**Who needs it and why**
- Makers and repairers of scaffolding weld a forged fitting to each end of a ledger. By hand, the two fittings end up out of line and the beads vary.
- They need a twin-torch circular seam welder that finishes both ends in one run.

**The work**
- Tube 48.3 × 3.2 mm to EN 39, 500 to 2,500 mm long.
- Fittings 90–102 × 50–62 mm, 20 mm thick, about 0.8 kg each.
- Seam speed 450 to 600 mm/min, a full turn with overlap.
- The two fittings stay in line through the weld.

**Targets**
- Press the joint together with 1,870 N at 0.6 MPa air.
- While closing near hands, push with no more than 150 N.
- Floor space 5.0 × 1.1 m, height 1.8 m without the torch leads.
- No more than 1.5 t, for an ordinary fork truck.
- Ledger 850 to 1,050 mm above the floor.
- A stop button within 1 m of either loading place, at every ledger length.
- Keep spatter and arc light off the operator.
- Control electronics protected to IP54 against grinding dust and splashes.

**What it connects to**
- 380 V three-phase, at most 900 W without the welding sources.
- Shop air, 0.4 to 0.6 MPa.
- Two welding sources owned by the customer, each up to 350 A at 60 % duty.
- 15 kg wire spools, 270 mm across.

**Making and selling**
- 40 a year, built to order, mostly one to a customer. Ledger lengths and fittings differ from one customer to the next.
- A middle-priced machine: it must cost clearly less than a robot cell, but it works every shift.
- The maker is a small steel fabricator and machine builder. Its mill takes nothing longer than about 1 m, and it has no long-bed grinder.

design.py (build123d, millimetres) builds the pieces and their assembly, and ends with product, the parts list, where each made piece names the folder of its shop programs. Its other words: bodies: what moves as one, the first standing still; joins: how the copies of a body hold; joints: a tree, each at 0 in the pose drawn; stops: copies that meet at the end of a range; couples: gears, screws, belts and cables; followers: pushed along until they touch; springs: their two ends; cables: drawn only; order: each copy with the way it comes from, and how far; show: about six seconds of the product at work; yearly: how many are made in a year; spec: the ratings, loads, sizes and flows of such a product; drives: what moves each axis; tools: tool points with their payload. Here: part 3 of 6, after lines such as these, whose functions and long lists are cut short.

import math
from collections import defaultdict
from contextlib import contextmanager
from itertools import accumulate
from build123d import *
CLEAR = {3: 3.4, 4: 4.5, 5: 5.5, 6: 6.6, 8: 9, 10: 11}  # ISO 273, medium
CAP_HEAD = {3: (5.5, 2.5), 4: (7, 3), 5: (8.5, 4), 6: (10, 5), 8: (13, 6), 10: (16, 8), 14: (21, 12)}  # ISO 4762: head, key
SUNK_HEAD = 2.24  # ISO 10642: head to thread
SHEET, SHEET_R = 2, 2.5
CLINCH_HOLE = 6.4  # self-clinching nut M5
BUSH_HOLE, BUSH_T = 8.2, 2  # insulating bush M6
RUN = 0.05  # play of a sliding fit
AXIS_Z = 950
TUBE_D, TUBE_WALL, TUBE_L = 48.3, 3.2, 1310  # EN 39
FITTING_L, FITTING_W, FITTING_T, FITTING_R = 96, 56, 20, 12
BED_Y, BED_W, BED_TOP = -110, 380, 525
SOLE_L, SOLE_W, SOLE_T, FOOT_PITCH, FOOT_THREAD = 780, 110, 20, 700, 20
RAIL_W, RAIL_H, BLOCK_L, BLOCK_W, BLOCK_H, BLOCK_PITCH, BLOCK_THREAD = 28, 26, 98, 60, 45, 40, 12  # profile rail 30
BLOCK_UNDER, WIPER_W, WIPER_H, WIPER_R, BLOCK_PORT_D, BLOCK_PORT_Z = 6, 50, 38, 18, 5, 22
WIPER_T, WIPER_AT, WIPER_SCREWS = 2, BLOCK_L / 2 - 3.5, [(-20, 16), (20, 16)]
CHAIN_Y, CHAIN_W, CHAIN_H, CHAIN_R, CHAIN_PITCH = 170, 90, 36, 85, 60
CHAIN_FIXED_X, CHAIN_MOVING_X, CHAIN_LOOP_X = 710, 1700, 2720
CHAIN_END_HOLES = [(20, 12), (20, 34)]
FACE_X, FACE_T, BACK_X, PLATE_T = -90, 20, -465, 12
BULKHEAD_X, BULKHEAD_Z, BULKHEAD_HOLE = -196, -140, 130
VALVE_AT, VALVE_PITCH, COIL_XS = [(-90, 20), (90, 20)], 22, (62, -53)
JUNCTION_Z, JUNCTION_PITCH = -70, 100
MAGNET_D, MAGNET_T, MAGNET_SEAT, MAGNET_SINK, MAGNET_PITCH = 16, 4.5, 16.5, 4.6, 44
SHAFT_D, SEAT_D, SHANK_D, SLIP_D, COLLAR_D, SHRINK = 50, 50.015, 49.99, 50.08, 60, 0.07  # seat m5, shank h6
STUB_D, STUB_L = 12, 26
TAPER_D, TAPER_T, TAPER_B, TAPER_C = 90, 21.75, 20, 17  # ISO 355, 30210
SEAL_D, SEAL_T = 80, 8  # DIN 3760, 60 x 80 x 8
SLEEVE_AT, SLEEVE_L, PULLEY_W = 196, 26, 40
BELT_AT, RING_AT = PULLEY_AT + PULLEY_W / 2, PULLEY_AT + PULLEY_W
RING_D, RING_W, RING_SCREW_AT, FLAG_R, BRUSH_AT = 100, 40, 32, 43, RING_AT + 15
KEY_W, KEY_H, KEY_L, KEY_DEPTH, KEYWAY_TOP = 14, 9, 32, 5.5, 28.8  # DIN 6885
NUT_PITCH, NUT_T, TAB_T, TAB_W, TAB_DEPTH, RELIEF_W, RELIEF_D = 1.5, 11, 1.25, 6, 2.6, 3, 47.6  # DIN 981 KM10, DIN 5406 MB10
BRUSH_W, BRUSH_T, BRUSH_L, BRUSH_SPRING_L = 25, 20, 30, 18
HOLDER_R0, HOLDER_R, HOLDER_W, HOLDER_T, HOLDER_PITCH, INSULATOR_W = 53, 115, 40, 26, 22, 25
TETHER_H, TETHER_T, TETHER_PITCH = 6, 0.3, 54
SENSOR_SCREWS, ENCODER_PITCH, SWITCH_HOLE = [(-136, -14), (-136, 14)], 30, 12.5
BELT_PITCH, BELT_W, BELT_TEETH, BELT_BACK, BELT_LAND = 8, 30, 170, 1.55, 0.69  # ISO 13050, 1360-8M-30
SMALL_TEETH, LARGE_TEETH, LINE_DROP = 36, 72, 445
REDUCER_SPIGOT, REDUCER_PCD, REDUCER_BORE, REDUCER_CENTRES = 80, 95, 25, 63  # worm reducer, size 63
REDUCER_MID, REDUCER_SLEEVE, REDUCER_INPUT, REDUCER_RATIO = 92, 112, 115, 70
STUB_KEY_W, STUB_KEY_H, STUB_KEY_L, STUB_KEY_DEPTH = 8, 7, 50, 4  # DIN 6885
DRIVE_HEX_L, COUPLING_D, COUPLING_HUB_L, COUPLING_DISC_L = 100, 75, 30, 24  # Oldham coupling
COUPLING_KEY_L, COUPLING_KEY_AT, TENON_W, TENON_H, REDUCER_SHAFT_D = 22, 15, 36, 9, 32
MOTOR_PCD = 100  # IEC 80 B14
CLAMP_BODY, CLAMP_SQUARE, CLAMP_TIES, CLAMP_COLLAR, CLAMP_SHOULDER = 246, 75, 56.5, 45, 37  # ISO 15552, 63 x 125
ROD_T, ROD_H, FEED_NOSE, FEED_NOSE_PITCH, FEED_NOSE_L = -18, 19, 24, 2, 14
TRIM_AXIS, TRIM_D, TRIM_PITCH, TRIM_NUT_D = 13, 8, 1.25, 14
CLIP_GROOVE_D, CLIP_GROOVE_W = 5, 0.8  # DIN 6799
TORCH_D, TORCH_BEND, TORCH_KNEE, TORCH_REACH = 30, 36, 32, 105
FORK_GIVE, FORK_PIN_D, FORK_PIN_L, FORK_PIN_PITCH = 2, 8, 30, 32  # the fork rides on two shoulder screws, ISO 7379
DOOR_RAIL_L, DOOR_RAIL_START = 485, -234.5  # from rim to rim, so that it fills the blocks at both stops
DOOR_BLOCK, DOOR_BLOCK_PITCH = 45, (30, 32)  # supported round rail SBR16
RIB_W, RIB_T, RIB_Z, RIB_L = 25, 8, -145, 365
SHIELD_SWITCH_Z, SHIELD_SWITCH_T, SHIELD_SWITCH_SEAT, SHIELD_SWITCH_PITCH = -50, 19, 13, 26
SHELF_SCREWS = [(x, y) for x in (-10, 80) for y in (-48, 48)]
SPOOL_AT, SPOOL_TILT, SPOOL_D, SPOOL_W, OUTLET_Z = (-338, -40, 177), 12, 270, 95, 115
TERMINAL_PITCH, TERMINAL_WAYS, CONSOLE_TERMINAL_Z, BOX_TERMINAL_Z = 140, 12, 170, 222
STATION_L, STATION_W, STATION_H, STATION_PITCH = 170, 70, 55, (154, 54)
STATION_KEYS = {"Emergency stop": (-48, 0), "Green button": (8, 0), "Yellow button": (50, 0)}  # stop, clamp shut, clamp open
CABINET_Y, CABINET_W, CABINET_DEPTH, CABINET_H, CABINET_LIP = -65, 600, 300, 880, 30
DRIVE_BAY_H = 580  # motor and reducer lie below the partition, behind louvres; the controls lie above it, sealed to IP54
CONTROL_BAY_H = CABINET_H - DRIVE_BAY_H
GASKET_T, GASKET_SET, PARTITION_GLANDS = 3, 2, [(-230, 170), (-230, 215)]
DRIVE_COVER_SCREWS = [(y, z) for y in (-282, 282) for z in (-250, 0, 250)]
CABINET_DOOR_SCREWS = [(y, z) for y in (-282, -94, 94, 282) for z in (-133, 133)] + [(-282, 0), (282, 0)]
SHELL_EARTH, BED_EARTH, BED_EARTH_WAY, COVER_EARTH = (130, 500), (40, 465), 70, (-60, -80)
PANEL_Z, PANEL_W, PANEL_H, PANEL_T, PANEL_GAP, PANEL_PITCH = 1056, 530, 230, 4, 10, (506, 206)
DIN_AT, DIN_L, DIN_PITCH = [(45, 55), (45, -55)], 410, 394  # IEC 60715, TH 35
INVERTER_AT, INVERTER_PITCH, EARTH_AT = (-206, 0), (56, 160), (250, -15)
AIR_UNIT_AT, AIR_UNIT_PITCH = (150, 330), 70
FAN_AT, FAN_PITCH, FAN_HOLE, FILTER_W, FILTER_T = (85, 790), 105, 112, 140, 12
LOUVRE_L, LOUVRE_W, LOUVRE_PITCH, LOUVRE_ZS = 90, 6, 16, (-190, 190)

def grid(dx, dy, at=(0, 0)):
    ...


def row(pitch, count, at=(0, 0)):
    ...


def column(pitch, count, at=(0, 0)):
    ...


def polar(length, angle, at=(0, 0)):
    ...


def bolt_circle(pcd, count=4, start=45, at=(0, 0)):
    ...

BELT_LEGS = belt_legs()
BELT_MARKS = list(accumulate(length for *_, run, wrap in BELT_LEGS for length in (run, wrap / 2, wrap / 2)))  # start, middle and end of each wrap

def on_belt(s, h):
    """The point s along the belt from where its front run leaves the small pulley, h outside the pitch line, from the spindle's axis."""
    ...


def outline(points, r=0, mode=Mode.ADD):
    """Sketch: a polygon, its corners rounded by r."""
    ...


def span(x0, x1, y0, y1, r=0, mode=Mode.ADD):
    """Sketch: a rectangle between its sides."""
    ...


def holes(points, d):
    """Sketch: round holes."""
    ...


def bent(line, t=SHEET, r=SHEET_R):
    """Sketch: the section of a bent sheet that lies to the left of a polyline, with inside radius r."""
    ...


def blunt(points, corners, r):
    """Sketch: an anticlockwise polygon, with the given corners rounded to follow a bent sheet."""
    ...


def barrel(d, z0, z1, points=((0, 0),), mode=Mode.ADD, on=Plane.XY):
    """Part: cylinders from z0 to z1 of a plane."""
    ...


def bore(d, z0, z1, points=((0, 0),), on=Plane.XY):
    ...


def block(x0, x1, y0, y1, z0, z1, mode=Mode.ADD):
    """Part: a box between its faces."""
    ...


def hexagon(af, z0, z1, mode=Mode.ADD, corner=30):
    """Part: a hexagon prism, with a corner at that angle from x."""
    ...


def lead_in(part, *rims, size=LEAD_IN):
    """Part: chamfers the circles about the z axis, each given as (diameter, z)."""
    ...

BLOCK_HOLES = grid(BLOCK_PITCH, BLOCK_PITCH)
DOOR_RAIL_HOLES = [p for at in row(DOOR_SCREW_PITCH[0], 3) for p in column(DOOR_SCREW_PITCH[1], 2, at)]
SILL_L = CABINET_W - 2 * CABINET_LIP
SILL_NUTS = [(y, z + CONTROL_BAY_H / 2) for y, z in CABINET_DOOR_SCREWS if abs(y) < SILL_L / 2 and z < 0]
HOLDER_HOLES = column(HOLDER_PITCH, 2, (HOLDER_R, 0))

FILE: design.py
def make_cabinet_sill():  # one above and one below complete the gasket's seat
    with BuildPart() as sill:
        with BuildSketch():
            span(-SILL_L / 2, SILL_L / 2, 0, CABINET_LIP)
            holes(SILL_NUTS, CLINCH_HOLE)
        extrude(amount=SHEET)
    return sill.part


def make_cabinet_cover():
    with BuildPart() as cover:
        with BuildSketch():
            RectangleRounded(CABINET_W - 2 * SHEET, CONTROL_BAY_H, 5)
            holes(CABINET_DOOR_SCREWS, CLEAR[5])
            holes([COVER_EARTH], CLEAR[4])
        extrude(amount=SHEET)
    return cover.part


def make_cover_gasket():
    with BuildPart() as gasket:
        with BuildSketch():
            Rectangle(CABINET_W - 10, CONTROL_BAY_H - 10)
            Rectangle(SILL_L, CONTROL_BAY_H - 2 * CABINET_LIP, mode=Mode.SUBTRACT)
            holes(CABINET_DOOR_SCREWS, CLEAR[5])
        extrude(amount=GASKET_T)
    return gasket.part


def make_drive_cover():
    with BuildPart() as cover:
        with BuildSketch():
            RectangleRounded(CABINET_W - 2 * SHEET, DRIVE_BAY_H - 2 * SHEET, 5)
            holes(DRIVE_COVER_SCREWS, CLEAR[6])
            with Locations(*[(0, z) for z in LOUVRE_ZS]):
                with GridLocations(LOUVRE_L + LOUVRE_PITCH, LOUVRE_PITCH, 4, 5):
                    SlotOverall(LOUVRE_L, LOUVRE_W, mode=Mode.SUBTRACT)
        extrude(amount=SHEET)
    return cover.part


def make_mounting_panel():
    with BuildPart() as panel:
        with BuildSketch():
            RectangleRounded(PANEL_W, PANEL_H, 5)
            holes(grid(*PANEL_PITCH), CLEAR[5])
            holes([p for at in DIN_AT for p in row(DIN_PITCH, 2, at)] + grid(*INVERTER_PITCH, INVERTER_AT) + [EARTH_AT], 4)
        extrude(amount=PANEL_T)
    return panel.part


# ==== Standard parts
def cap_screw(d, length):
    head, key = CAP_HEAD[d]
    with BuildPart() as screw:
        barrel(head, 0, d)
        barrel(d, -length, 0)
        lead_in(screw, (d, -length), (head, d), size=0.1 * d)
        hexagon(key, 0.45 * d, d, Mode.SUBTRACT)
    return screw.part


def button_screw(length):
    with BuildPart() as screw:
        with BuildSketch(Plane.XZ):
            with BuildLine():
                Polyline((1.9, 2.75), (0, 2.75), (0, -length), (2.5, -length), (2.5, 0), (4.75, 0), (4.75, 0.4))
                RadiusArc((1.9, 2.75), (4.75, 0.4), 5)
            make_face()
        revolve(axis=Axis.Z)
        hexagon(3, 0.8, 3, Mode.SUBTRACT)
    return screw.part


def countersunk_screw(d, length, key):
    with BuildPart() as screw:
        Cone(d / 2, d * SUNK_HEAD / 2, d * (SUNK_HEAD - 1) / 2, align=(Align.CENTER, Align.CENTER, Align.MAX))
        barrel(d, -length, 0)
        hexagon(key, -0.37 * d, 0, Mode.SUBTRACT)
    return screw.part


def make_pot_magnet():
    with BuildPart() as magnet:
        barrel(MAGNET_D, 0, MAGNET_T)
        with Locations((0, 0, MAGNET_T)):
            CounterSinkHole(1.75, 3.56, counter_sink_angle=90)
    return magnet.part


def hex_bolt(d, length, af, head):
    with BuildPart() as bolt:
        hexagon(af, 0, head)
        barrel(d, -length, 0)
    return bolt.part


def set_screw(d, length):
    with BuildPart() as screw:
        barrel(d, -length, 0)
        lead_in(screw, (d, -length))
        hexagon(d / 2, -0.6 * d, 0, Mode.SUBTRACT)
    return screw.part


def make_shoulder_screw():
    with BuildPart() as screw:
        add(stepped((6, -11, -2.6), (4.6, -2.6, 0), (FORK_PIN_D, 0, FORK_PIN_L), (13, FORK_PIN_L, FORK_PIN_L + 5.5)))
        hexagon(4, FORK_PIN_L + 2.2, FORK_PIN_L + 5.5, Mode.SUBTRACT)
    return screw.part


def hex_nut(d, af, height):
    with BuildPart() as nut:
        hexagon(af, 0, height)
        bore(d, 0, height)
    return nut.part


def plain_ring(inside, outside, width):
    with BuildPart() as ring:
        barrel(outside, 0, width)
        if inside:
            bore(inside, 0, width)
    return ring.part


def stepped(*steps, through=0):
    """A round part from its steps (diameter, from, to)."""
    with BuildPart() as part:
        for step in steps:
            barrel(*step)
        if through:
            bore(through, min(s[1] for s in steps), max(s[2] for s in steps))
    return part.part


def parallel_key(width, height, length):
    with BuildPart() as key:
        with BuildSketch():
            SlotOverall(length, width + 0.02)  # tight in a P9 keyway
        extrude(amount=height)
    return key.part


def make_grease_nipple():
    with BuildPart() as nipple:
        with BuildSketch(Plane.XZ):
            outline([(0, -5.5), (3, -5.5), (3, 3), (2.45, 4.4), (2.45, 5.8), (3.25, 6.8), (3.25, 7.9), (1.6, 10.5), (0, 10.5)])
        revolve(axis=Axis.Z)
        hexagon(7, 0, 3)
    return nipple.part


def make_e_clip():
    with BuildPart() as clip:
        add(plain_ring(CLIP_GROOVE_D, 11, 0.7))
        block(0, 6, -2.05, 2.05, 0, 1, Mode.SUBTRACT)
    return clip.part


def make_lock_nut():
    with BuildPart() as nut:
        add(stepped((61, 0, 3), (70, 3, NUT_T), through=SHAFT_D))
        with PolarLocations(35, 4):
            Box(5, 6, 2 * NUT_T, mode=Mode.SUBTRACT)
    return nut.part


def make_tab_washer():
    with BuildPart() as washer:
        with BuildSketch():
            Circle(30.5)
            with PolarLocations(33, 13):
                Rectangle(8, 5.5)
            holes([(0, 0)], SHAFT_D + 0.3)
            span(SHAFT_D / 2 - TAB_DEPTH + 0.2, 27, -2.7, 2.7)
        extrude(amount=TAB_T)
    return washer.part


def make_levelling_foot():
    with BuildPart() as foot:
        barrel(100, 0, 10)
        with Locations((0, 0, 17)):
            Cone(50, 20, 14)
        hexagon(24, 24, 36)
        barrel(FOOT_THREAD, 36, 116)
    return foot.part


def make_cable_gland():
    with BuildPart() as gland:
        hexagon(24, 0, 6)
        barrel(22, 6, 26)
        barrel(20, -9, 0)
        bore(12, -9, 26)
    return gland.part


# ==== Guides, bearings and drive parts, mostly
def rail_section(w, h, play=0):
    half = [(w / 2 + play, -play), (w / 2 + play, 0.45 * h), (0.365 * w + play, 0.58 * h), (0.365 * w + play, 0.68 * h), (w / 2 + play, 0.8 * h),
            (w / 2 + play, h + play)]
    outline(half + [(-y, z) for y, z in half[::-1]])


def profile_rail(length, w, h, screws, hole, head, sink):
    with BuildPart() as rail:
        with BuildSketch(Plane.YZ):
            rail_section(w, h)
        extrude(amount=length / 2, both=True)
        with Locations(*[(x, y, h) for x, y in screws]):
            CounterBoreHole(hole / 2, head / 2, sink)
    return rail.part


def rail_block(length, steel, w, h, under, rail, screws, thread, deep):
    with BuildPart() as runner:
        block(-steel / 2, steel / 2, -w / 2, w / 2, under, h)
        block(-length / 2, length / 2, 1 - w / 2, w / 2 - 1, under, h - 2)
        with BuildSketch(Plane.YZ):
            rail_section(*rail, RUN)
        extrude(amount=length / 2, both=True, mode=Mode.SUBTRACT)
        bore(thread, h - deep, h, screws)
    return runner.part


def wiper_outline():
    top = [(WIPER_W / 2, WIPER_H), (-WIPER_W / 2, WIPER_H)]
    blunt([(-WIPER_W / 2, BLOCK_UNDER), (WIPER_W / 2, BLOCK_UNDER), *top], top, WIPER_R)


def make_bed_block():
    body = rail_block(BLOCK_L, 70, BLOCK_W, BLOCK_H, BLOCK_UNDER, (RAIL_W, RAIL_H), BLOCK_HOLES, 8, BLOCK_THREAD)
    with BuildPart() as runner:
        add(body)
        for side in (-1, 1):
            seat = Plane((side * WIPER_AT, 0, 0), x_dir=(0, side, 0), z_dir=(side, 0, 0))
            with BuildSketch(seat):
                wiper_outline()
            extrude(amount=BLOCK_L, mode=Mode.SUBTRACT)
            barrel(3, 0, WIPER_T, WIPER_SCREWS, on=seat)  # the wiper's two screws
            barrel(6, WIPER_T, BLOCK_L / 2 - WIPER_AT, WIPER_SCREWS, on=seat)
            bore(BLOCK_PORT_D, side * (BLOCK_W / 2 - 2), side * BLOCK_W / 2, [(0, BLOCK_PORT_Z)], Plane.XZ)  # plugged grease port
    return runner.part


def make_block_wiper():
    with BuildPart() as wiper:
        with BuildSketch(Plane.YZ.offset(WIPER_AT)):
            wiper_outline()
            holes(WIPER_SCREWS, 3)
        extrude(amount=WIPER_T)
        with BuildSketch(Plane.YZ.offset(WIPER_AT)):
            rail_section(RAIL_W, RAIL_H, RUN)
        extrude(amount=WIPER_T, mode=Mode.SUBTRACT)
    return wiper.part


def make_door_rail():
    with BuildPart() as rail:
        with BuildSketch(Plane.YZ.offset(DOOR_RAIL_START)):
            outline([(-20, 0), (20, 0), (20, 5), (9, 5), (4, 19), (-4, 19), (-9, 5), (-20, 5)])
            with Locations((0, 25)):
                Circle(8)
        extrude(amount=DOOR_RAIL_L)
        bore(5, 0, 5, DOOR_RAIL_HOLES)
    return rail.part


def make_door_block():
    with BuildPart() as runner:
        with BuildSketch(Plane.YZ):
            span(-DOOR_BLOCK / 2, DOOR_BLOCK / 2, 12, DOOR_BLOCK)
            holes([(0, 25)], 16 + RUN)
            outline([(-9, 11), (9, 11), (4.5, 20), (-4.5, 20)], mode=Mode.SUBTRACT)
        extrude(amount=DOOR_BLOCK / 2, both=True)
        bore(5, DOOR_BLOCK - 12, DOOR_BLOCK, grid(*DOOR_BLOCK_PITCH))
    return runner.part


def make_taper_cup():
    with BuildPart() as cup:
        barrel(TAPER_D, 0, TAPER_C)
        lead_in(cup, (TAPER_D, 0), size=1.5)
        Cone(36.75, 41.6, TAPER_C, align=(Align.CENTER, Align.CENTER, Align.MIN), mode=Mode.SUBTRACT)
    return cup.part


def make_taper_cone():
    with BuildPart() as cone:
        with BuildSketch(Plane.XZ):
            outline([(25, TAPER_T - TAPER_B), (30, TAPER_T - TAPER_B), (30, 4.5), (37.55, 3), (41.55, 17), (35, 19), (35, TAPER_T), (26.5, TAPER_T),
                     (25, TAPER_T - 1.5)])
        revolve(axis=Axis.Z)
    return cone.part


def bearing_ring(inside, outside, width, seat):
    with BuildPart() as ring:
        add(plain_ring(inside, outside, width))
        lead_in(ring, (seat, 0), (seat, width), size=0.8)
    return ring.part


def make_shaft_seal():
    with BuildPart() as seal:
        with BuildSketch(Plane.XZ):
            outline([(SEAL_D / 2, 0), (SEAL_D / 2, SEAL_T - 0.5), (39.5, SEAL_T), (32, SEAL_T), (COLLAR_D / 2, 2), (32.5, 0.5), (34, 6), (38, 6),
                     (38, 0)])
        revolve(axis=Axis.Z)
    return seal.part


BELT_TOOTH = [(-2.9, 0), (-2.2, 2.1), (-1, 3.2), (1, 3.2), (2.2, 2.1), (2.9, 0)]


def make_timing_belt():
    marks = [on_belt(s, BELT_BACK) for s in BELT_MARKS]
    with BuildPart() as belt:
        with BuildSketch():
            with BuildLine():
                for k in range(0, len(marks), 3):
                    Line(marks[k - 1], marks[k])
                    ThreePointArc(*marks[k:k + 3])
            make_face()
            outline([on_belt((k + 0.5) * BELT_PITCH + u, -BELT_LAND - deep) for k in range(BELT_TEETH) for u, deep in BELT_TOOTH], mode=Mode.SUBTRACT)
        extrude(amount=BELT_W / 2, both=True)
    return belt.part


def timing_pulley(teeth, leg, flanged):
    """Pulley with bore and keyway, in mesh with the belt at the end of one of its legs."""
    centre, tooth = BELT_LEGS[leg][0], BELT_MARKS[3 * leg + 1] // BELT_PITCH
    tip = teeth * BELT_PITCH / math.tau - BELT_LAND - 0.02
    x, y = on_belt((tooth + 0.5) * BELT_PITCH, 0)
    start = math.atan2(y - centre[1], x - centre[0])
    with BuildPart() as pulley:
        with BuildSketch():
            outline([polar(tip - 1.08 * deep, math.degrees(start + math.tau / teeth * (k + 1.1 * u / BELT_PITCH))) for k in range(teeth)
                     for u, deep in BELT_TOOTH])
        extrude(amount=PULLEY_W / 2 - 3, both=True)
        for side in (-1, 1):
            if flanged:
                barrel(2 * tip + 9, side * (PULLEY_W / 2 - 3), side * (PULLEY_W / 2 - 1.5))
            barrel(76, side * (PULLEY_W / 2 - 3), side * PULLEY_W / 2)
        bore(SHAFT_D + RUN, -PULLEY_W, PULLEY_W)
        block(-KEY_W / 2 - 0.02, KEY_W / 2 + 0.02, 0, KEYWAY_TOP, -PULLEY_W, PULLEY_W, Mode.SUBTRACT)
    return pulley.part


def make_idler_axle():
    end = BELT_AT + BELT_W / 2 + BULKHEAD_X - PLATE_T
    with BuildPart() as axle:
        add(stepped((30, 0, end - BELT_W - 2.1), (25, 0, end + 2.1), (30, end + 2.1, end + 5)))
        bore(10.5, 0, end + 5)
    return axle.part


def make_brush_holder():
    with BuildPart() as holder:
        block(HOLDER_R0, HOLDER_R, -BRUSH_W / 2 - 3, BRUSH_W / 2 + 3, 0, HOLDER_T)
        block(HOLDER_R - INSULATOR_W / 2, HOLDER_R + INSULATOR_W / 2, -HOLDER_W / 2, HOLDER_W / 2, 0, HOLDER_T)
        block(0, RING_D / 2 + BRUSH_L + BRUSH_SPRING_L, -BRUSH_W / 2 - RUN, BRUSH_W / 2 + RUN, (HOLDER_T - BRUSH_T) / 2 - RUN,
              (HOLDER_T + BRUSH_T) / 2 + RUN, Mode.SUBTRACT)
        bore(BUSH_HOLE, 0, HOLDER_T, HOLDER_HOLES)
    return holder.part


def make_brush():
    with BuildPart() as brush:
        block(0, RING_D / 2 + BRUSH_L, -BRUSH_W / 2, BRUSH_W / 2, -BRUSH_T / 2, BRUSH_T / 2)
        bore(RING_D + 0.02, -BRUSH_T, BRUSH_T)
    return brush.part


def make_encoder():
    with BuildPart() as encoder:
        barrel(40, -31, 0)
        bore(20 + RUN, -31, -10)
        bore(3, -7, 0, row(ENCODER_PITCH, 2))
    return encoder.part


def make_encoder_tether():
    """A spring strip that keeps the encoder's case from turning, and lets it follow the spindle every other way."""
    wing = [(21, 0), (21, TETHER_H - TETHER_T), (TETHER_PITCH / 2 + 4, TETHER_H - TETHER_T)]
    with BuildPart() as tether:
        with BuildSketch(Plane.XZ):
            bent([(-x, z) for x, z in wing[::-1]] + wing, TETHER_T, 1.2)
        extrude(amount=6, both=True)
        bore(CLEAR[3], 0, TETHER_H, row(ENCODER_PITCH, 2) + row(TETHER_PITCH, 2))
    return tether.part


def make_encoder_shaft():
    with BuildPart() as collet:
        add(stepped((20, -39, -10.1), through=STUB_D + 0.02))
        bore(4, 0, 10, [(0, -35)], Plane.YZ)
    return collet.part


WORM = Plane((-REDUCER_CENTRES, REDUCER_INPUT, REDUCER_MID), x_dir=(0, 0, 1), z_dir=(0, -1, 0))  # the reducer's motor flange

def make_reducer_case():
    with BuildPart() as case:
        with BuildSketch(Plane.XY.offset(REDUCER_MID)):
            span(-102, 72, -72, 72, 14)
        extrude(amount=51, both=True)
        add(stepped((REDUCER_SPIGOT, -3, 0), (115, 0, REDUCER_MID + 54)))
        barrel(56, 0, 50, on=WORM)
        barrel(120, 0, 10, on=WORM)
        bore(40 + RUN, -3, 2 * REDUCER_MID)
        bore(96 + RUN, REDUCER_MID - 14 - RUN, REDUCER_MID + 14 + RUN)
        bore(8, 0, 18, bolt_circle(REDUCER_PCD))
        bore(80 + RUN, 0, 4, on=WORM)
        bore(29 + RUN, 0, 175, on=WORM)
        bore(40 + RUN, 50 - RUN, 62 + RUN, on=WORM)
        bore(CLEAR[6], 0, 10, bolt_circle(MOTOR_PCD), WORM)
    return case.part


def make_reducer_wheel():
    with BuildPart() as wheel:
        add(stepped((40, -REDUCER_SLEEVE / 2, REDUCER_SLEEVE / 2), (96, -14, 14), through=REDUCER_BORE))
        lead_in(wheel, (REDUCER_BORE, -REDUCER_SLEEVE / 2), size=1)
        block(0, 15.8, -STUB_KEY_W / 2 - 0.02, STUB_KEY_W / 2 + 0.02, -REDUCER_SLEEVE, REDUCER_SLEEVE, Mode.SUBTRACT)
    return wheel.part


def make_reducer_worm():
    with BuildPart() as worm:
        add(stepped((29, 4.5, 174), (40, 50, 62)))
        bore(19 + RUN, 0, 42)
        block(-3.02, 3.02, 0, 12.3, 0, 42, Mode.SUBTRACT)
    return worm.part


def make_coupling_hub():
    end = COUPLING_HUB_L + TENON_H
    with BuildPart() as hub:
        barrel(COUPLING_D, 0, end)
        for side in (-1, 1):
            block(-COUPLING_D, COUPLING_D, side * TENON_W / 2, side * COUPLING_D, COUPLING_HUB_L, end, Mode.SUBTRACT)
        bore(REDUCER_BORE, 0, end)
        block(0, 15.8, -STUB_KEY_W / 2 - 0.02, STUB_KEY_W / 2 + 0.02, 0, end, Mode.SUBTRACT)
        bore(8, -COUPLING_D / 2, 0, [(0, COUPLING_KEY_AT)], Plane.YZ)
    return hub.part


def make_coupling_disc():
    slot = TENON_W / 2 + RUN
    with BuildPart() as disc:
        barrel(COUPLING_D, 0, COUPLING_DISC_L)
        block(-COUPLING_D, COUPLING_D, -slot, slot, 0, TENON_H + 0.5, Mode.SUBTRACT)
        block(-slot, slot, -COUPLING_D, COUPLING_D, COUPLING_DISC_L - TENON_H - 0.5, COUPLING_DISC_L, Mode.SUBTRACT)
    return disc.part


def make_clamp_cylinder():
    with BuildPart() as cylinder:
        for size, r, z0, z1 in ((CLAMP_SQUARE, 8, -40, 0), (CLAMP_SQUARE - 3, 14, 40 - CLAMP_BODY, -40),
                                (CLAMP_SQUARE, 8, -CLAMP_BODY, 40 - CLAMP_BODY)):
            with BuildSketch(Plane.XY.offset(z0)):
                RectangleRounded(size, size, r)
            extrude(amount=z1 - z0)
        barrel(CLAMP_COLLAR, 0, 27)
        barrel(18, -CLAMP_SQUARE / 2 - 22, 0, [(0, -27), (0, 27 - CLAMP_BODY)], on=Plane.XZ)  # flow controls, G3/8
        block(8, 20, 0, CLAMP_SQUARE / 2 + 12, 42 - CLAMP_BODY, -42)  # position transmitter, along the whole stroke
        bore(8, -16, 0, grid(CLAMP_TIES, CLAMP_TIES))
        bore(20 + RUN, -50, 27)
        bore(63, -200, -45)
    return cylinder.part


def make_feed_cylinder_cap():
    with BuildPart() as cap:
        add(stepped((FEED_NOSE, 0, FEED_NOSE_L), (46, -20, 0), (36, -28, -20)))
        barrel(16, 0, 40, [(0, -10)], on=Plane.YZ)  # pilot-operated check valve with flow control, G1/8
        barrel(8, -30, -10, [(33, 0)])  # its pilot port
        barrel(7, -12, 0, [(33, -10)], on=Plane.XZ)  # its hand vent
        bore(12 + RUN, -28, FEED_NOSE_L)
    return cap.part


def make_feed_cylinder_barrel():
    with BuildPart() as tube:
        add(stepped((42, -162, -20), through=32))
        bore(36, -162, -153)
        bore(36, -29, -20)
    return tube.part


def make_feed_cylinder_end():
    with BuildPart() as end:
        barrel(46, -182, -162)
        fillet(end.edges().group_by(Axis.Z)[0], 4)
        barrel(36, -162, -154)
        barrel(12, 0, 40, [(0, -171)], on=Plane.YZ)
    return end.part


def star_knob(hub):
    with BuildPart() as knob:
        with BuildSketch(Plane.XY.offset(hub)) as star:
            Circle(20)
            holes(bolt_circle(42, 7, 0), 11)
            fillet(star.vertices(), 2)
        extrude(amount=12)
        barrel(18, 0, hub)
        bore(TRIM_D, 0, 16)
        bore(4, 0, 10, [(0, 6)], Plane.YZ)
    return knob.part


def drag_chain(moving):
    runs = [(CHAIN_FIXED_X - CHAIN_LOOP_X, -CHAIN_R), (CHAIN_MOVING_X - CHAIN_LOOP_X, CHAIN_R)]
    links = [(x, z) for start, z in runs for x in range(-CHAIN_PITCH // 2, start + CHAIN_PITCH, -CHAIN_PITCH)]
    with BuildPart() as chain:
        for height, width, mode in ((CHAIN_H, CHAIN_W, Mode.ADD), (CHAIN_H - 10, CHAIN_W - 10, Mode.SUBTRACT)):
            with BuildSketch(Plane.XZ):
                Circle(CHAIN_R + height / 2)
                holes([(0, 0)], 2 * CHAIN_R - height)
                span(-2 * CHAIN_R, 0, -2 * CHAIN_R, 2 * CHAIN_R, mode=Mode.SUBTRACT)
                for start, z in runs:
                    span(start, 0, z - height / 2, z + height / 2)
            extrude(amount=width / 2, both=True, mode=mode)
        with BuildSketch(Plane.XZ):
            with Locations(*links):
                Rectangle(CHAIN_PITCH / 3, CHAIN_H - 14)
            with PolarLocations(CHAIN_R, 5, -72, 180):
                Rectangle(CHAIN_H - 14, CHAIN_PITCH / 3)
        extrude(amount=CHAIN_W, both=True, mode=Mode.SUBTRACT)
        for start, z in runs:  # the end links
            ends = [(start + x, y) for x, y in CHAIN_END_HOLES]
            bore(CLEAR[5], 0, 2 * z, ends)
            bore(14, 0, z, ends)
        block(runs[0][0], 0, -CHAIN_W, CHAIN_W, -2 * CHAIN_R, 0, Mode.SUBTRACT if moving else Mode.INTERSECT)
    return chain.part


# ==== Welding equipment
NECK = Plane((0, 0, -TORCH_KNEE), z_dir=(-math.sin(math.radians(TORCH_BEND)), 0, -math.cos(math.radians(TORCH_BEND))))
SPOOL = Pos(*SPOOL_AT) * Rot(SPOOL_TILT - 90, 0, 0)
DRIVE_SCREWS = row(30, 2, (-100, 0))
NOZZLE_AT = 52


def make_torch():
    with BuildPart() as torch:
        add(stepped((TORCH_D, -18, 100), (22, 100, 116)))
        with BuildLine() as path:
            FilletPolyline((0, 0, -18), (0, 0, -TORCH_KNEE), NECK.from_local_coords((0, 0, NOZZLE_AT)), radius=30)
        with BuildSketch(Plane.XY.offset(-18)):
            Circle(7)
        sweep(path=path.line)
    return torch.part


def make_torch_nozzle():
    with BuildPart() as nozzle:
        with BuildSketch(Plane.XZ):
            outline([(0, NOZZLE_AT), (10, NOZZLE_AT), (10, TORCH_REACH - 20), (7.5, TORCH_REACH), (6, TORCH_REACH), (8, TORCH_REACH - 25),
                     (3, TORCH_REACH - 25), (3, TORCH_REACH - 2), (0.6, TORCH_REACH), (0.6, TORCH_REACH + 11), (0, TORCH_REACH + 11)])
        revolve(axis=Axis.Z)
    return nozzle.part


def make_feeder_frame():
    with BuildPart() as frame:
        block(-390, 185, -70, 70, 0, 22)
        block(-386, 181, -64, 66, 4, 22, Mode.SUBTRACT)
        with BuildSketch(Plane.XZ.offset(-70)):
            outline([(22, -40), (22, 190), (-195, 292), (-215, -40)], 45)
            span(-300, 100, -50, 0, mode=Mode.SUBTRACT)
            outline([(-45, 36), (2, 180), (-160, 256), (-180, 36)], 52, Mode.SUBTRACT)
        extrude(amount=6)
        with BuildSketch(Plane.XZ.offset(64)):
            outline([(-388, 0), (-288, 0), (-312, SPOOL_AT[2] + 20), (-364, SPOOL_AT[2] + 20)])
        extrude(amount=6)
        block(-230, -150, -50, 50, -20, 0)  # terminal box
        bore(BUSH_HOLE, 0, 4, SHELF_SCREWS)
        bore(CLEAR[6], 0, 4, DRIVE_SCREWS)
        bore(CLEAR[10], 64, 70, [(SPOOL_AT[0], SPOOL_AT[2] - 5)], Plane.XZ)
    return frame.part


def make_feeder_drive():
    with BuildPart() as drive:
        block(-130, -40, -20, 20, 4, 70)
        block(-160, -24, -22, 22, 70, 175)
        barrel(38, -40, 0, grid(56, 40, (-92, OUTLET_Z)), on=Plane.XZ)  # four feed rolls
        barrel(76, 0, 130, [(-92, OUTLET_Z)], on=Plane.XZ)
        barrel(20, 175, 225, row(56, 2, (-92, 0)))  # pressure screws
        bore(6, 4, 20, DRIVE_SCREWS)
        bore(30, -40, -24, [(0, OUTLET_Z)], Plane.YZ)
    return drive.part


def make_spool_hub():
    with BuildPart() as hub:
        barrel(36, -40, 0, on=Plane(SPOOL))
        barrel(70, -6, -0.1, on=Plane(SPOOL))
        barrel(50, -1, SPOOL_W + 20, on=Plane(SPOOL))
        block(-500, 0, -150, -64, 0, 400, Mode.SUBTRACT)
        bore(10, 40, 64, [(SPOOL_AT[0], SPOOL_AT[2] - 5)], Plane.XZ)
    return hub.part


def make_spool_nut():
    with BuildPart() as nut:
        add(stepped((120, 0, 5), (72, 5, 18)))
        with Locations((0, 0, 10)):
            with PolarLocations(45, 6):
                Box(26, 8, 10)
        bore(50, 0, 18)
    return nut.part


def make_spool():
    with BuildPart() as spool:
        add(stepped((SPOOL_D, 0, 6), (130, 0, SPOOL_W), (SPOOL_D, SPOOL_W - 6, SPOOL_W), through=50.5))
        with Locations((0, 0, SPOOL_W)):
            with PolarLocations(98, 18):
                Box(58, 14, 5, mode=Mode.SUBTRACT)
    return spool.part


def make_ledger_fitting():
    with BuildPart() as fitting:
        with BuildSketch():
            RectangleRounded(FITTING_L, FITTING_W, FITTING_R)
        extrude(amount=FITTING_T)
        chamfer(fitting.edges().filter_by(Plane.XY), 1.5)
    return fitting.part


# ==== Controls
PANEL_CLAMPS, TERMINALS = grid(120, 120), row(10, TERMINAL_WAYS)


def make_contact_block():
    with BuildPart() as contacts:
        block(-15, 15, -20, 20, -50, -SHEET)
        bore(22, -18, 0)
    return contacts.part


def domed(d, z0, z1, *steps):
    with BuildPart() as cap:
        barrel(d, z0, z1)
        fillet(cap.edges().group_by(Axis.Z)[-1], (z1 - z0) / 2)
        for step in steps:
            barrel(*step)
    return cap.part


def make_station_box():  # with its contact blocks and cable gland
    with BuildPart() as box:
        with BuildSketch():
            RectangleRounded(STATION_L, STATION_W, 5)
            holes(grid(*STATION_PITCH), CLEAR[4])
        extrude(amount=STATION_H)
        barrel(22, 0, STATION_L / 2 + 24, [(0, STATION_H / 2)], on=Plane.YZ)
        bore(9, 14, STATION_H, grid(*STATION_PITCH))
        bore(22, STATION_H - 18, STATION_H, STATION_KEYS.values())
    return box.part


def make_isolator_handle():
    with BuildPart() as handle:
        block(-32, 32, -32, 32, 0, 8)
        add(stepped((22, -16, 0), (44, 8, 16)))
        block(-6, 6, -26, 26, 16, 34)
    return handle.part


def make_operator_panel():
    with BuildPart() as panel:
        with BuildSketch():
            RectangleRounded(204, 146, 4)
        extrude(amount=6)
        block(-95.5, 95.5, -68.5, 68.5, -32, 0)
        block(-92, 92, -52, 52, 5, 6, Mode.SUBTRACT)
        block(-77, 77, -43, 43, 3, 6, Mode.SUBTRACT)
        bore(4, -32, -22, PANEL_CLAMPS)
    return panel.part


def make_panel_clamp():
    with BuildPart() as clamp:
        block(-8, 8, -7, 16, 0, 2)
        block(-8, 8, 12, 16, SHEET - 32, 0)
        bore(CLEAR[4], 0, 2)
    return clamp.part


def cuboid(x, y, z):
    with BuildPart() as part:
        block(-x / 2, x / 2, -y / 2, y / 2, 0, z)
    return part.part


def make_din_rail():
    with BuildPart() as rail:
        with BuildSketch(Plane.YZ):
            span(-17.5, 17.5, 6.5, 7.5)
            span(-13.5, 13.5, 0, 7.5)
            span(-12.5, 12.5, 1, 7.5, mode=Mode.SUBTRACT)
        extrude(amount=DIN_L / 2, both=True)
        bore(CLEAR[4], 0, 1, row(DIN_PITCH, 2))
    return rail.part


def rail_module(width, height, depth):
    """A unit that clips on a TH 35 rail, with a row of terminals above and below its nose."""
    with BuildPart() as module:
        with BuildSketch(Plane.YZ):
            span(-height / 2, height / 2, 3, 0.7 * depth)
            span(-height / 2 + 14, height / 2 - 14, 3, depth)
            span(-17.5, 17.5, 6.5, 7.5, mode=Mode.SUBTRACT)
            span(-17, 17, 0, 7.5, mode=Mode.SUBTRACT)
        extrude(amount=width / 2, both=True)
        bore(5, 0.7 * depth - 4, depth, [p for y in (-1, 1) for p in row(11, int(width // 11), (0, y * (height / 2 - 7)))])
    return module.part


def make_terminal_strip():
    with BuildPart() as strip:
        block(-76, 76, -14, 14, 0, 9)
        block(-62, 62, -14, 14, 9, 18)
        bore(6, 15, 18, [(x, y) for x, _ in TERMINALS for y in (-7, 7)])
        bore(4, 0, 9, row(TERMINAL_PITCH, 2))
    return strip.part


def make_earth_lug():
    with BuildPart() as lug:
        barrel(9, 0, 1)
        block(-2.5, 2.5, 0, 8, 0, 1)
        barrel(5, -18, -7, [(0, 2.5)], on=Plane.XZ)
        bore(4.3, 0, 1)
    return lug.part


def make_inverter():
    with BuildPart() as inverter:
        block(-36, 36, -86, 86, 0, 4)
        block(-36, 36, -71, 71, 0, 150)
        block(-26, 26, 10, 60, 150, 155)
        for x, _ in row(9, 7):
            block(x - 3, x + 3, -71, 71, 6, 40, Mode.SUBTRACT)
        bore(CLEAR[4], 0, 4, grid(*INVERTER_PITCH))
    return inverter.part


def make_cabinet_fan():
    with BuildPart() as fan:
        with BuildSketch():
            RectangleRounded(120, 120, 6)
            holes([(0, 0)], 114)
            holes(grid(FAN_PITCH, FAN_PITCH), 4)
            Circle(22)
            with PolarLocations(39, 4, 45):
                Rectangle(40, 8)
        extrude(amount=25)
    return fan.part


def make_air_filter():  # a louvred frame over its mat
    with BuildPart() as frame:
        with BuildSketch():
            RectangleRounded(FILTER_W, FILTER_W, 6)
            holes(grid(FAN_PITCH, FAN_PITCH), CLEAR[4])
        extrude(amount=FILTER_T)
        with BuildSketch(Plane.XY.offset(FILTER_T)):
            with Locations(*column(2 * LOUVRE_W, 10)):
                Rectangle(LOUVRE_L, LOUVRE_W)
        extrude(amount=-FILTER_T / 3, mode=Mode.SUBTRACT)
    return frame.part


def make_solenoid_valve(coils=1):
    with BuildPart() as valve:
        block(-38.5, 47.5, -17.5, 17.5, 0, 22)
        for x in COIL_XS[:coils]:
            block(x - 14.5, x + 14.5, -14.5, 42, 0, 22)
        barrel(14, -30, 0, row(22.5, 2, (0, 11)), on=Plane.XZ)
        barrel(13, 0, 30, row(19.5, 3, (0, 11)), on=Plane.XZ)
        bore(4.3, 0, 22, row(VALVE_PITCH, 2))
    return valve.part


def make_clamp_regulator():
    with BuildPart() as regulator:
        block(-20, 20, -40, 40, 0, 22)
        barrel(30, 22, 70, [(0, -24)])  # bonnet, with its setting locked
        block(-14.5, 14.5, 12, 38, 22, 60)  # coil
        barrel(14, -52, 52, [(0, 11)], on=Plane.XZ)
        bore(4.3, 0, 22, row(VALVE_PITCH, 2))
    return regulator.part


def make_terminal_boot():
    with BuildPart() as boot:
        add(stepped((30, 0, 14), (22, 14, 40), through=14.5))
        bore(22.6, 0, 8)  # stretched 6 % over the socket
    return boot.part


def make_air_unit():
    with BuildPart() as unit:
        block(-45, 45, -10, 50, 0, 3)
        block(-75, 75, 20, 60, 3, 55)
        barrel(40, -110, 0, [(0, 32)], on=Plane.XZ)  # regulator
        barrel(40, 0, 70, [(0, 32)], on=Plane.XZ)  # filter bowl
        barrel(26, -90, -60, row(104, 2, (0, 32)), on=Plane.XZ)  # lockable valve and pressure switch
        block(-125, -75, 0, 80, 3, 55)  # dump valve, with its two coils and silencer
        barrel(22, -115, -80, row(25, 2, (-100, 32)), on=Plane.XZ)
        barrel(24, 0, 55, [(-100, 32)], on=Plane.XZ)
        barrel(42, 55, 75, [(0, 40)])
        bore(CLEAR[5], 0, 3, row(AIR_UNIT_PITCH, 2))
    return unit.part


def shield_switch(lead=0):
    with BuildPart() as switch:
        with BuildSketch():
            span(lead - RIB_W / 2, RIB_W / 2, -20, 20, 3)
            holes(column(SHIELD_SWITCH_PITCH, 2), CLEAR[4])
        extrude(amount=SHIELD_SWITCH_T)
        bore(8, SHIELD_SWITCH_SEAT, SHIELD_SWITCH_T, column(SHIELD_SWITCH_PITCH, 2))
    return switch.part


def make_junction_box():
    with BuildPart() as box:
        block(-56, 56, -25, 25, 0, 22)
        barrel(14, 22, 34, [p for y in (-12, 12) for p in row(22, 4, (0, y))])
        bore(CLEAR[4], 0, 22, row(JUNCTION_PITCH, 2))
    return box.part


# ==== Motor
IEC_MOTOR_P = 120  # flange diameter
IEC_MOTOR_LA = 12  # flange thickness
IEC_MOTOR_BOLTS = 100  # bolt circle M, four holes at 45 degrees
IEC_MOTOR_HOLE = 6  # thread of the holes in B14, clear hole in B5
IEC_MOTOR_N = 80  # spigot diameter j6
IEC_MOTOR_T = 3  # spigot height
IEC_MOTOR_NECK = 120  # diameter behind the flange
IEC_MOTOR_D = 19  # shaft diameter
IEC_MOTOR_E = 40  # shaft length from the flange's face
IEC_MOTOR_F = 6  # key width
IEC_MOTOR_GA = 21.5  # shaft's underside to the key's top
IEC_MOTOR_KEY = 30  # key length
IEC_MOTOR_TAP = 6  # centre thread in the shaft's end
IEC_MOTOR_AC = 156  # housing diameter over the fins
IEC_MOTOR_LB = 237  # length behind the flange's face
IEC_MOTOR_AD = 124  # axis to the top of the terminal box
IEC_MOTOR_BOX = 98  # terminal box width and length


def make_iec_motor_housing():
    front, back = -0.19 * IEC_MOTOR_AC - IEC_MOTOR_LA, -IEC_MOTOR_LB + 0.4 * IEC_MOTOR_AC  # the finned part
    with BuildPart() as housing:
        with BuildSketch(Plane.XY.offset(front)):
            Circle(IEC_MOTOR_AC * 0.44)
            with PolarLocations(IEC_MOTOR_AC * 0.45, 36):
                Rectangle(IEC_MOTOR_AC * 0.1, IEC_MOTOR_AC * 0.018)
            Circle(IEC_MOTOR_AC / 2, mode=Mode.INTERSECT)
        extrude(amount=back - front)
        with Locations((0, 0, front)):
            Cylinder(IEC_MOTOR_AC * 0.48, IEC_MOTOR_AC * 0.12, align=(Align.CENTER, Align.CENTER, Align.MAX))  # front shield
            Cylinder(IEC_MOTOR_NECK / 2, -front, align=(Align.CENTER, Align.CENTER, Align.MIN))
        with Locations((0, 0, -IEC_MOTOR_LA / 2)):
            Cylinder(IEC_MOTOR_P / 2, IEC_MOTOR_LA)
        with Locations((0, 0, IEC_MOTOR_T / 2)):
            Cylinder(IEC_MOTOR_N / 2, IEC_MOTOR_T)
        with PolarLocations(IEC_MOTOR_BOLTS / 2, 4, 45):
            Cylinder(IEC_MOTOR_HOLE / 2, 2 * IEC_MOTOR_LA, mode=Mode.SUBTRACT)
        with Locations((0, IEC_MOTOR_AD - 1, front - IEC_MOTOR_BOX * 0.62)):
            Box(IEC_MOTOR_BOX, IEC_MOTOR_AD - IEC_MOTOR_AC * 0.4, IEC_MOTOR_BOX, align=(Align.CENTER, Align.MAX, Align.CENTER))  # terminal box
        with Locations((0, IEC_MOTOR_AD - 4, front - IEC_MOTOR_BOX * 0.62)):
            Box(IEC_MOTOR_BOX + 4, 8, IEC_MOTOR_BOX + 4)  # its lid
            with GridLocations(IEC_MOTOR_BOX - 10, 0.1, 2, 1):
                with Locations((0, 4, IEC_MOTOR_BOX / 2 - 5), (0, 4, 5 - IEC_MOTOR_BOX / 2)):
                    Box(6, 2, 6, mode=Mode.SUBTRACT)  # screws, sunk
        with Locations(Location((IEC_MOTOR_BOX / 2, (IEC_MOTOR_AD + IEC_MOTOR_AC / 2) / 2 - 4, front - IEC_MOTOR_BOX * 0.62), (0, 90, 0))):
            Cylinder(IEC_MOTOR_AD * 0.08, 6)  # cable entry, plugged
        Cylinder(IEC_MOTOR_D / 2 + 0.1, 3 * IEC_MOTOR_LB, mode=Mode.SUBTRACT)
    return housing.part


def make_iec_motor_cowl():
    with BuildPart() as cowl:
        with Locations((0, 0, -IEC_MOTOR_LB)):
            Cylinder(IEC_MOTOR_AC / 2, IEC_MOTOR_AC * 0.4, align=(Align.CENTER, Align.CENTER, Align.MIN))
        fillet(cowl.edges().group_by(Axis.Z)[0], IEC_MOTOR_AC * 0.05)
        with Locations((0, 0, 3 - IEC_MOTOR_LB)):
            Cylinder(IEC_MOTOR_AC * 0.47, IEC_MOTOR_AC, align=(Align.CENTER, Align.CENTER, Align.MIN), mode=Mode.SUBTRACT)
        with BuildSketch(Plane.XY.offset(-IEC_MOTOR_LB)):
            for k in (0.36, 0.3, 0.24, 0.18, 0.12):
                Circle(IEC_MOTOR_AC * (k + 0.018))
                Circle(IEC_MOTOR_AC * (k - 0.018), mode=Mode.SUBTRACT)
            with PolarLocations(0, 3):
                Rectangle(IEC_MOTOR_AC, IEC_MOTOR_AC * 0.04, mode=Mode.SUBTRACT)  # spokes
        extrude(amount=4, mode=Mode.SUBTRACT)  # air grille
    return cowl.part


def make_iec_motor_shaft():
    with BuildPart() as shaft:
        with Locations((0, 0, IEC_MOTOR_E)):
            Cylinder(IEC_MOTOR_D / 2, IEC_MOTOR_E + IEC_MOTOR_LB - 0.1 * IEC_MOTOR_AC, align=(Align.CENTER, Align.CENTER, Align.MAX))
        chamfer(shaft.edges().group_by(Axis.Z)[-1], IEC_MOTOR_D * 0.05)
        with Locations((0, IEC_MOTOR_GA - IEC_MOTOR_D / 2, IEC_MOTOR_E / 2)):
            Box(IEC_MOTOR_F, IEC_MOTOR_D / 2, IEC_MOTOR_KEY, align=(Align.CENTER, Align.MAX, Align.CENTER))  # key
        with Locations((0, 0, IEC_MOTOR_E)):
            Cylinder(IEC_MOTOR_TAP / 2, 4 * IEC_MOTOR_TAP, mode=Mode.SUBTRACT)
        with Locations((0, 0, -IEC_MOTOR_LB + 0.2 * IEC_MOTOR_AC)):
            Cylinder(IEC_MOTOR_AC * 0.1, IEC_MOTOR_AC * 0.16)  # fan
            with PolarLocations(IEC_MOTOR_AC * 0.22, 7):
                Box(IEC_MOTOR_AC * 0.28, 3, IEC_MOTOR_AC * 0.16)
    return shaft.part


# ==== End bearing
FLANGE_BEARING_UNIT_A = 143  # side of the flange
FLANGE_BEARING_UNIT_W = 112  # hub diameter at the flange
FLANGE_BEARING_UNIT_E = 111  # bolt spacing
FLANGE_BEARING_UNIT_HOLE = 16  # bolt hole
FLANGE_BEARING_UNIT_G = 18  # flange thickness
FLANGE_BEARING_UNIT_HUB = 40  # height of the housing
FLANGE_BEARING_UNIT_I = 22  # height of the bearing's middle
FLANGE_BEARING_UNIT_BORE = 50  # shaft diameter
FLANGE_BEARING_UNIT_SEAT = 90  # ball seat of the insert
FLANGE_BEARING_UNIT_B = 51.6  # inner ring's length
FLANGE_BEARING_UNIT_SHORT = 19  # inner ring from the middle to its short end
FLANGE_BEARING_UNIT_BO = 24  # insert's outer ring width
FLANGE_BEARING_UNIT_RIM = 62.5  # inner ring's outside
FLANGE_BEARING_UNIT_GRUB = 10  # two grub screws, 120 degrees apart
FLANGE_BEARING_UNIT_KEY = 5  # hexagon key for them
FLANGE_BEARING_UNIT_END = 9  # grub screws from the long end


def make_flange_bearing_unit_housing():
    with BuildPart() as housing:
        with BuildSketch():
            RectangleRounded(FLANGE_BEARING_UNIT_A, FLANGE_BEARING_UNIT_A, (FLANGE_BEARING_UNIT_A - FLANGE_BEARING_UNIT_E) / 2)
        extrude(amount=FLANGE_BEARING_UNIT_G)
        fillet(housing.edges().group_by(Axis.Z)[-1], 1.5)
        with Locations((0, 0, FLANGE_BEARING_UNIT_G)):
            Cone(FLANGE_BEARING_UNIT_W / 2 - 0.5, 0.46 * FLANGE_BEARING_UNIT_W, FLANGE_BEARING_UNIT_HUB - FLANGE_BEARING_UNIT_G,
                 align=(Align.CENTER, Align.CENTER, Align.MIN))
        with Locations(Pos(0, 0, (FLANGE_BEARING_UNIT_G + FLANGE_BEARING_UNIT_HUB) / 2 + 1) * Rot(0, 0, -90) * Rot(0, 90, 0)):  # the grease nipple
            Cylinder(3.5, FLANGE_BEARING_UNIT_W / 2 + 4, align=(Align.CENTER, Align.CENTER, Align.MIN))
            Cylinder(2.2, FLANGE_BEARING_UNIT_W / 2 + 8, align=(Align.CENTER, Align.CENTER, Align.MIN))
        with Locations((0, 0, FLANGE_BEARING_UNIT_I)):
            Sphere(FLANGE_BEARING_UNIT_SEAT / 2 + 0.05, mode=Mode.SUBTRACT)  # the insert swivels in this seat
        with Locations((0, 0, FLANGE_BEARING_UNIT_I / 2)):
            Box(FLANGE_BEARING_UNIT_SEAT + 0.1, FLANGE_BEARING_UNIT_BO + 0.6, FLANGE_BEARING_UNIT_I,
                mode=Mode.SUBTRACT)  # the insert goes in here, turned on edge
        Cylinder(0.42 * FLANGE_BEARING_UNIT_A, 0.7 * FLANGE_BEARING_UNIT_G, mode=Mode.SUBTRACT)  # the back is hollow
        with GridLocations(FLANGE_BEARING_UNIT_E, FLANGE_BEARING_UNIT_E, 2, 2):
            Cylinder(FLANGE_BEARING_UNIT_HOLE / 2, 3 * FLANGE_BEARING_UNIT_G, mode=Mode.SUBTRACT)
    return housing.part


def make_flange_bearing_unit_outer_ring():
    with BuildPart() as ring:
        Sphere(FLANGE_BEARING_UNIT_SEAT / 2)
        Cylinder(FLANGE_BEARING_UNIT_SEAT, FLANGE_BEARING_UNIT_BO, mode=Mode.INTERSECT)
        Cylinder(FLANGE_BEARING_UNIT_RIM / 2 + 0.05, FLANGE_BEARING_UNIT_BO, mode=Mode.SUBTRACT)
        with Locations((0, 0, -FLANGE_BEARING_UNIT_BO / 2), (0, 0, FLANGE_BEARING_UNIT_BO / 2)):
            Cylinder(0.2 * FLANGE_BEARING_UNIT_RIM + 0.3 * FLANGE_BEARING_UNIT_SEAT, 2.4, mode=Mode.SUBTRACT)  # the seals lie a little deep
    return Pos(0, 0, FLANGE_BEARING_UNIT_I) * ring.part


def make_flange_bearing_unit_inner_ring():
    with BuildPart() as ring:
        Cylinder(FLANGE_BEARING_UNIT_RIM / 2, FLANGE_BEARING_UNIT_B, align=(Align.CENTER, Align.CENTER, Align.MIN))
        chamfer(ring.edges().filter_by(GeomType.CIRCLE), 0.6)
        Cylinder(FLANGE_BEARING_UNIT_BORE / 2, 3 * FLANGE_BEARING_UNIT_B, mode=Mode.SUBTRACT)
        for turn in (-100, 20):
            side = Pos(0, 0, FLANGE_BEARING_UNIT_B - FLANGE_BEARING_UNIT_END) * Rot(0, 0, turn) * Pos(FLANGE_BEARING_UNIT_RIM / 2, 0, 0) * Rot(0, 90,
                    0)
            with Locations(side):
                Cylinder(FLANGE_BEARING_UNIT_GRUB / 2, 1.6, mode=Mode.SUBTRACT)  # a grub screw, just under the surface
            with BuildSketch(Plane(side)):
                RegularPolygon(FLANGE_BEARING_UNIT_KEY / math.sqrt(3), 6)
            extrude(amount=-3, mode=Mode.SUBTRACT)
    return Pos(0, 0, FLANGE_BEARING_UNIT_I - FLANGE_BEARING_UNIT_SHORT) * ring.part


# ==== Where each copy stands, in the order of assembly
PLACES, BODIES, JOINS, STEPS = defaultdict(list), defaultdict(list, frame=[]), [], [[]]
JOINTS, STOPS, COUPLES, FOLLOWERS, SPRINGS, DRIVES, TOOLS, CABLES = ([] for _ in range(8))
X, Y, Z = Vector(1, 0, 0), Vector(0, 1, 0), Vector(0, 0, 1)
OVER = Rot(180, 0, 0)


def at(origin, z=Z, x=X):
    return Plane(origin, x_dir=x, z_dir=z).location


def across(x, y=0, z=0):
    """A plate that stands across the bed: its x runs to the back, its y up."""
    return at((x, y, z), X, Y)


def point(place, *p):
    return (place * Pos(*p)).position


def toward(place, way=Z):
    return point(place, *way) - place.position


def numbers(vector):
    return [round(v, 4) + 0 for v in vector]


def copy(piece, place, body):
    PLACES[piece].append(place)
    name = f"{piece}-{len(PLACES[piece])}"
    BODIES[body].append(name)
    return name


def step(names, way, travel, then=None):
    """One step of the order; then: a further move or a list of them, for what must turn corners on its way out."""
    moves = [way * travel, *(then if isinstance(then, list) else [then])]
    route = {"from": numbers(way.normalized()), "travel": travel} if then is None else {"path": [numbers(move) for move in moves]}
    STEPS[-1].append({"put": names, **route})
    return names


def put(piece, place, body, way=None, travel=40, **joins):
    """One copy, brought in along its own z unless a way is given, and joined: weld=[copies], press=[copies]."""
    name = copy(piece, place, body)
    step([name], toward(place) if way is None else way, travel)
    JOINS.extend([name, other, kind] for kind, others in joins.items() for other in others)
    return name


def unit(parts, way, travel=40, then=None):
    """The parts (piece, place, body) of one bought unit, brought in together."""
    return step([copy(*part) for part in parts], way, travel, then)


def screws(size, face, points, body, kind="Screw", travel=0, then=None):
    """Screws whose heads bear on a face."""
    return unit([(f"{kind} {size}", face * Pos(*p), body) for p in points], toward(face), travel or int(size.split("x")[1]) + 2, then)


def clinch_nuts(face, points, body, sheet, then=None):
    # The sheet flows into the nuts' undercuts
    JOINS.extend([nut, sheet, "press"] for nut in unit([("Clinch nut M5", face * Pos(*p) * OVER, body) for p in points], -toward(face), 5, then))


@contextmanager
def built_aside(name, way, travel, then=None):
    STEPS.append([])
    yield
    steps = STEPS.pop()
    STEPS[-1].append({"group": name, "steps": steps})
    step(["@" + name], way, travel, then)


def joint(name, kind, on, place, axis, limits=None, moves=None, stops=(), **more):
    JOINTS.append({"name": name, "type": kind, "on": on, "moves": moves or name, "at": numbers(place.position), "axis": numbers(axis),
                   **({"range": limits} if limits else {}), **more})
    STOPS.extend({"joint": name, "at": end, "between": pair} for end, pair in zip(limits or (), stops))


class Station:
    """Headstock or tailstock. Called with a place at the head, it gives the matching place at this station; a piece that is
    symmetric about its plane y = 0 is turned round, one symmetric about x = 0 likewise, and a plate of a given thickness is turned over."""

    def __init__(self, name, hand, x, body):
        self.name, self.hand, self.origin, self.body = name, hand, Vector(x, 0, AXIS_Z), body
        self.inward, self.spindle = X * hand, f"{name} spindle"
        self.hub = "line shaft" if hand > 0 else "tail hub"

    def way(self, v):
        return Vector(self.hand * v.X, v.Y, v.Z)

    def point(self, *p):
        return self.origin + self.way(Vector(*p))

    def __call__(self, place, symmetry="y"):
        origin, x, z = place.position, toward(place, X), toward(place)
        if self.hand < 0 and symmetry == "x":
            x = -x
        elif self.hand < 0 and symmetry != "y":
            origin, z = origin + z * symmetry, -z
        return at(self.point(*origin), self.way(z), self.way(x))

    def axis(self, depth, y=0, z=0, x=Z):
        """On a shaft of this station, with z pointing away from the work."""
        return self(at((-depth, y, z), -X, x))

    def line(self, depth):
        return self.axis(depth, BED_Y, -LINE_DROP)


HEAD, TAIL = Station("head", 1, 0, "frame"), Station("tail", -1, TUBE_L, "tail")
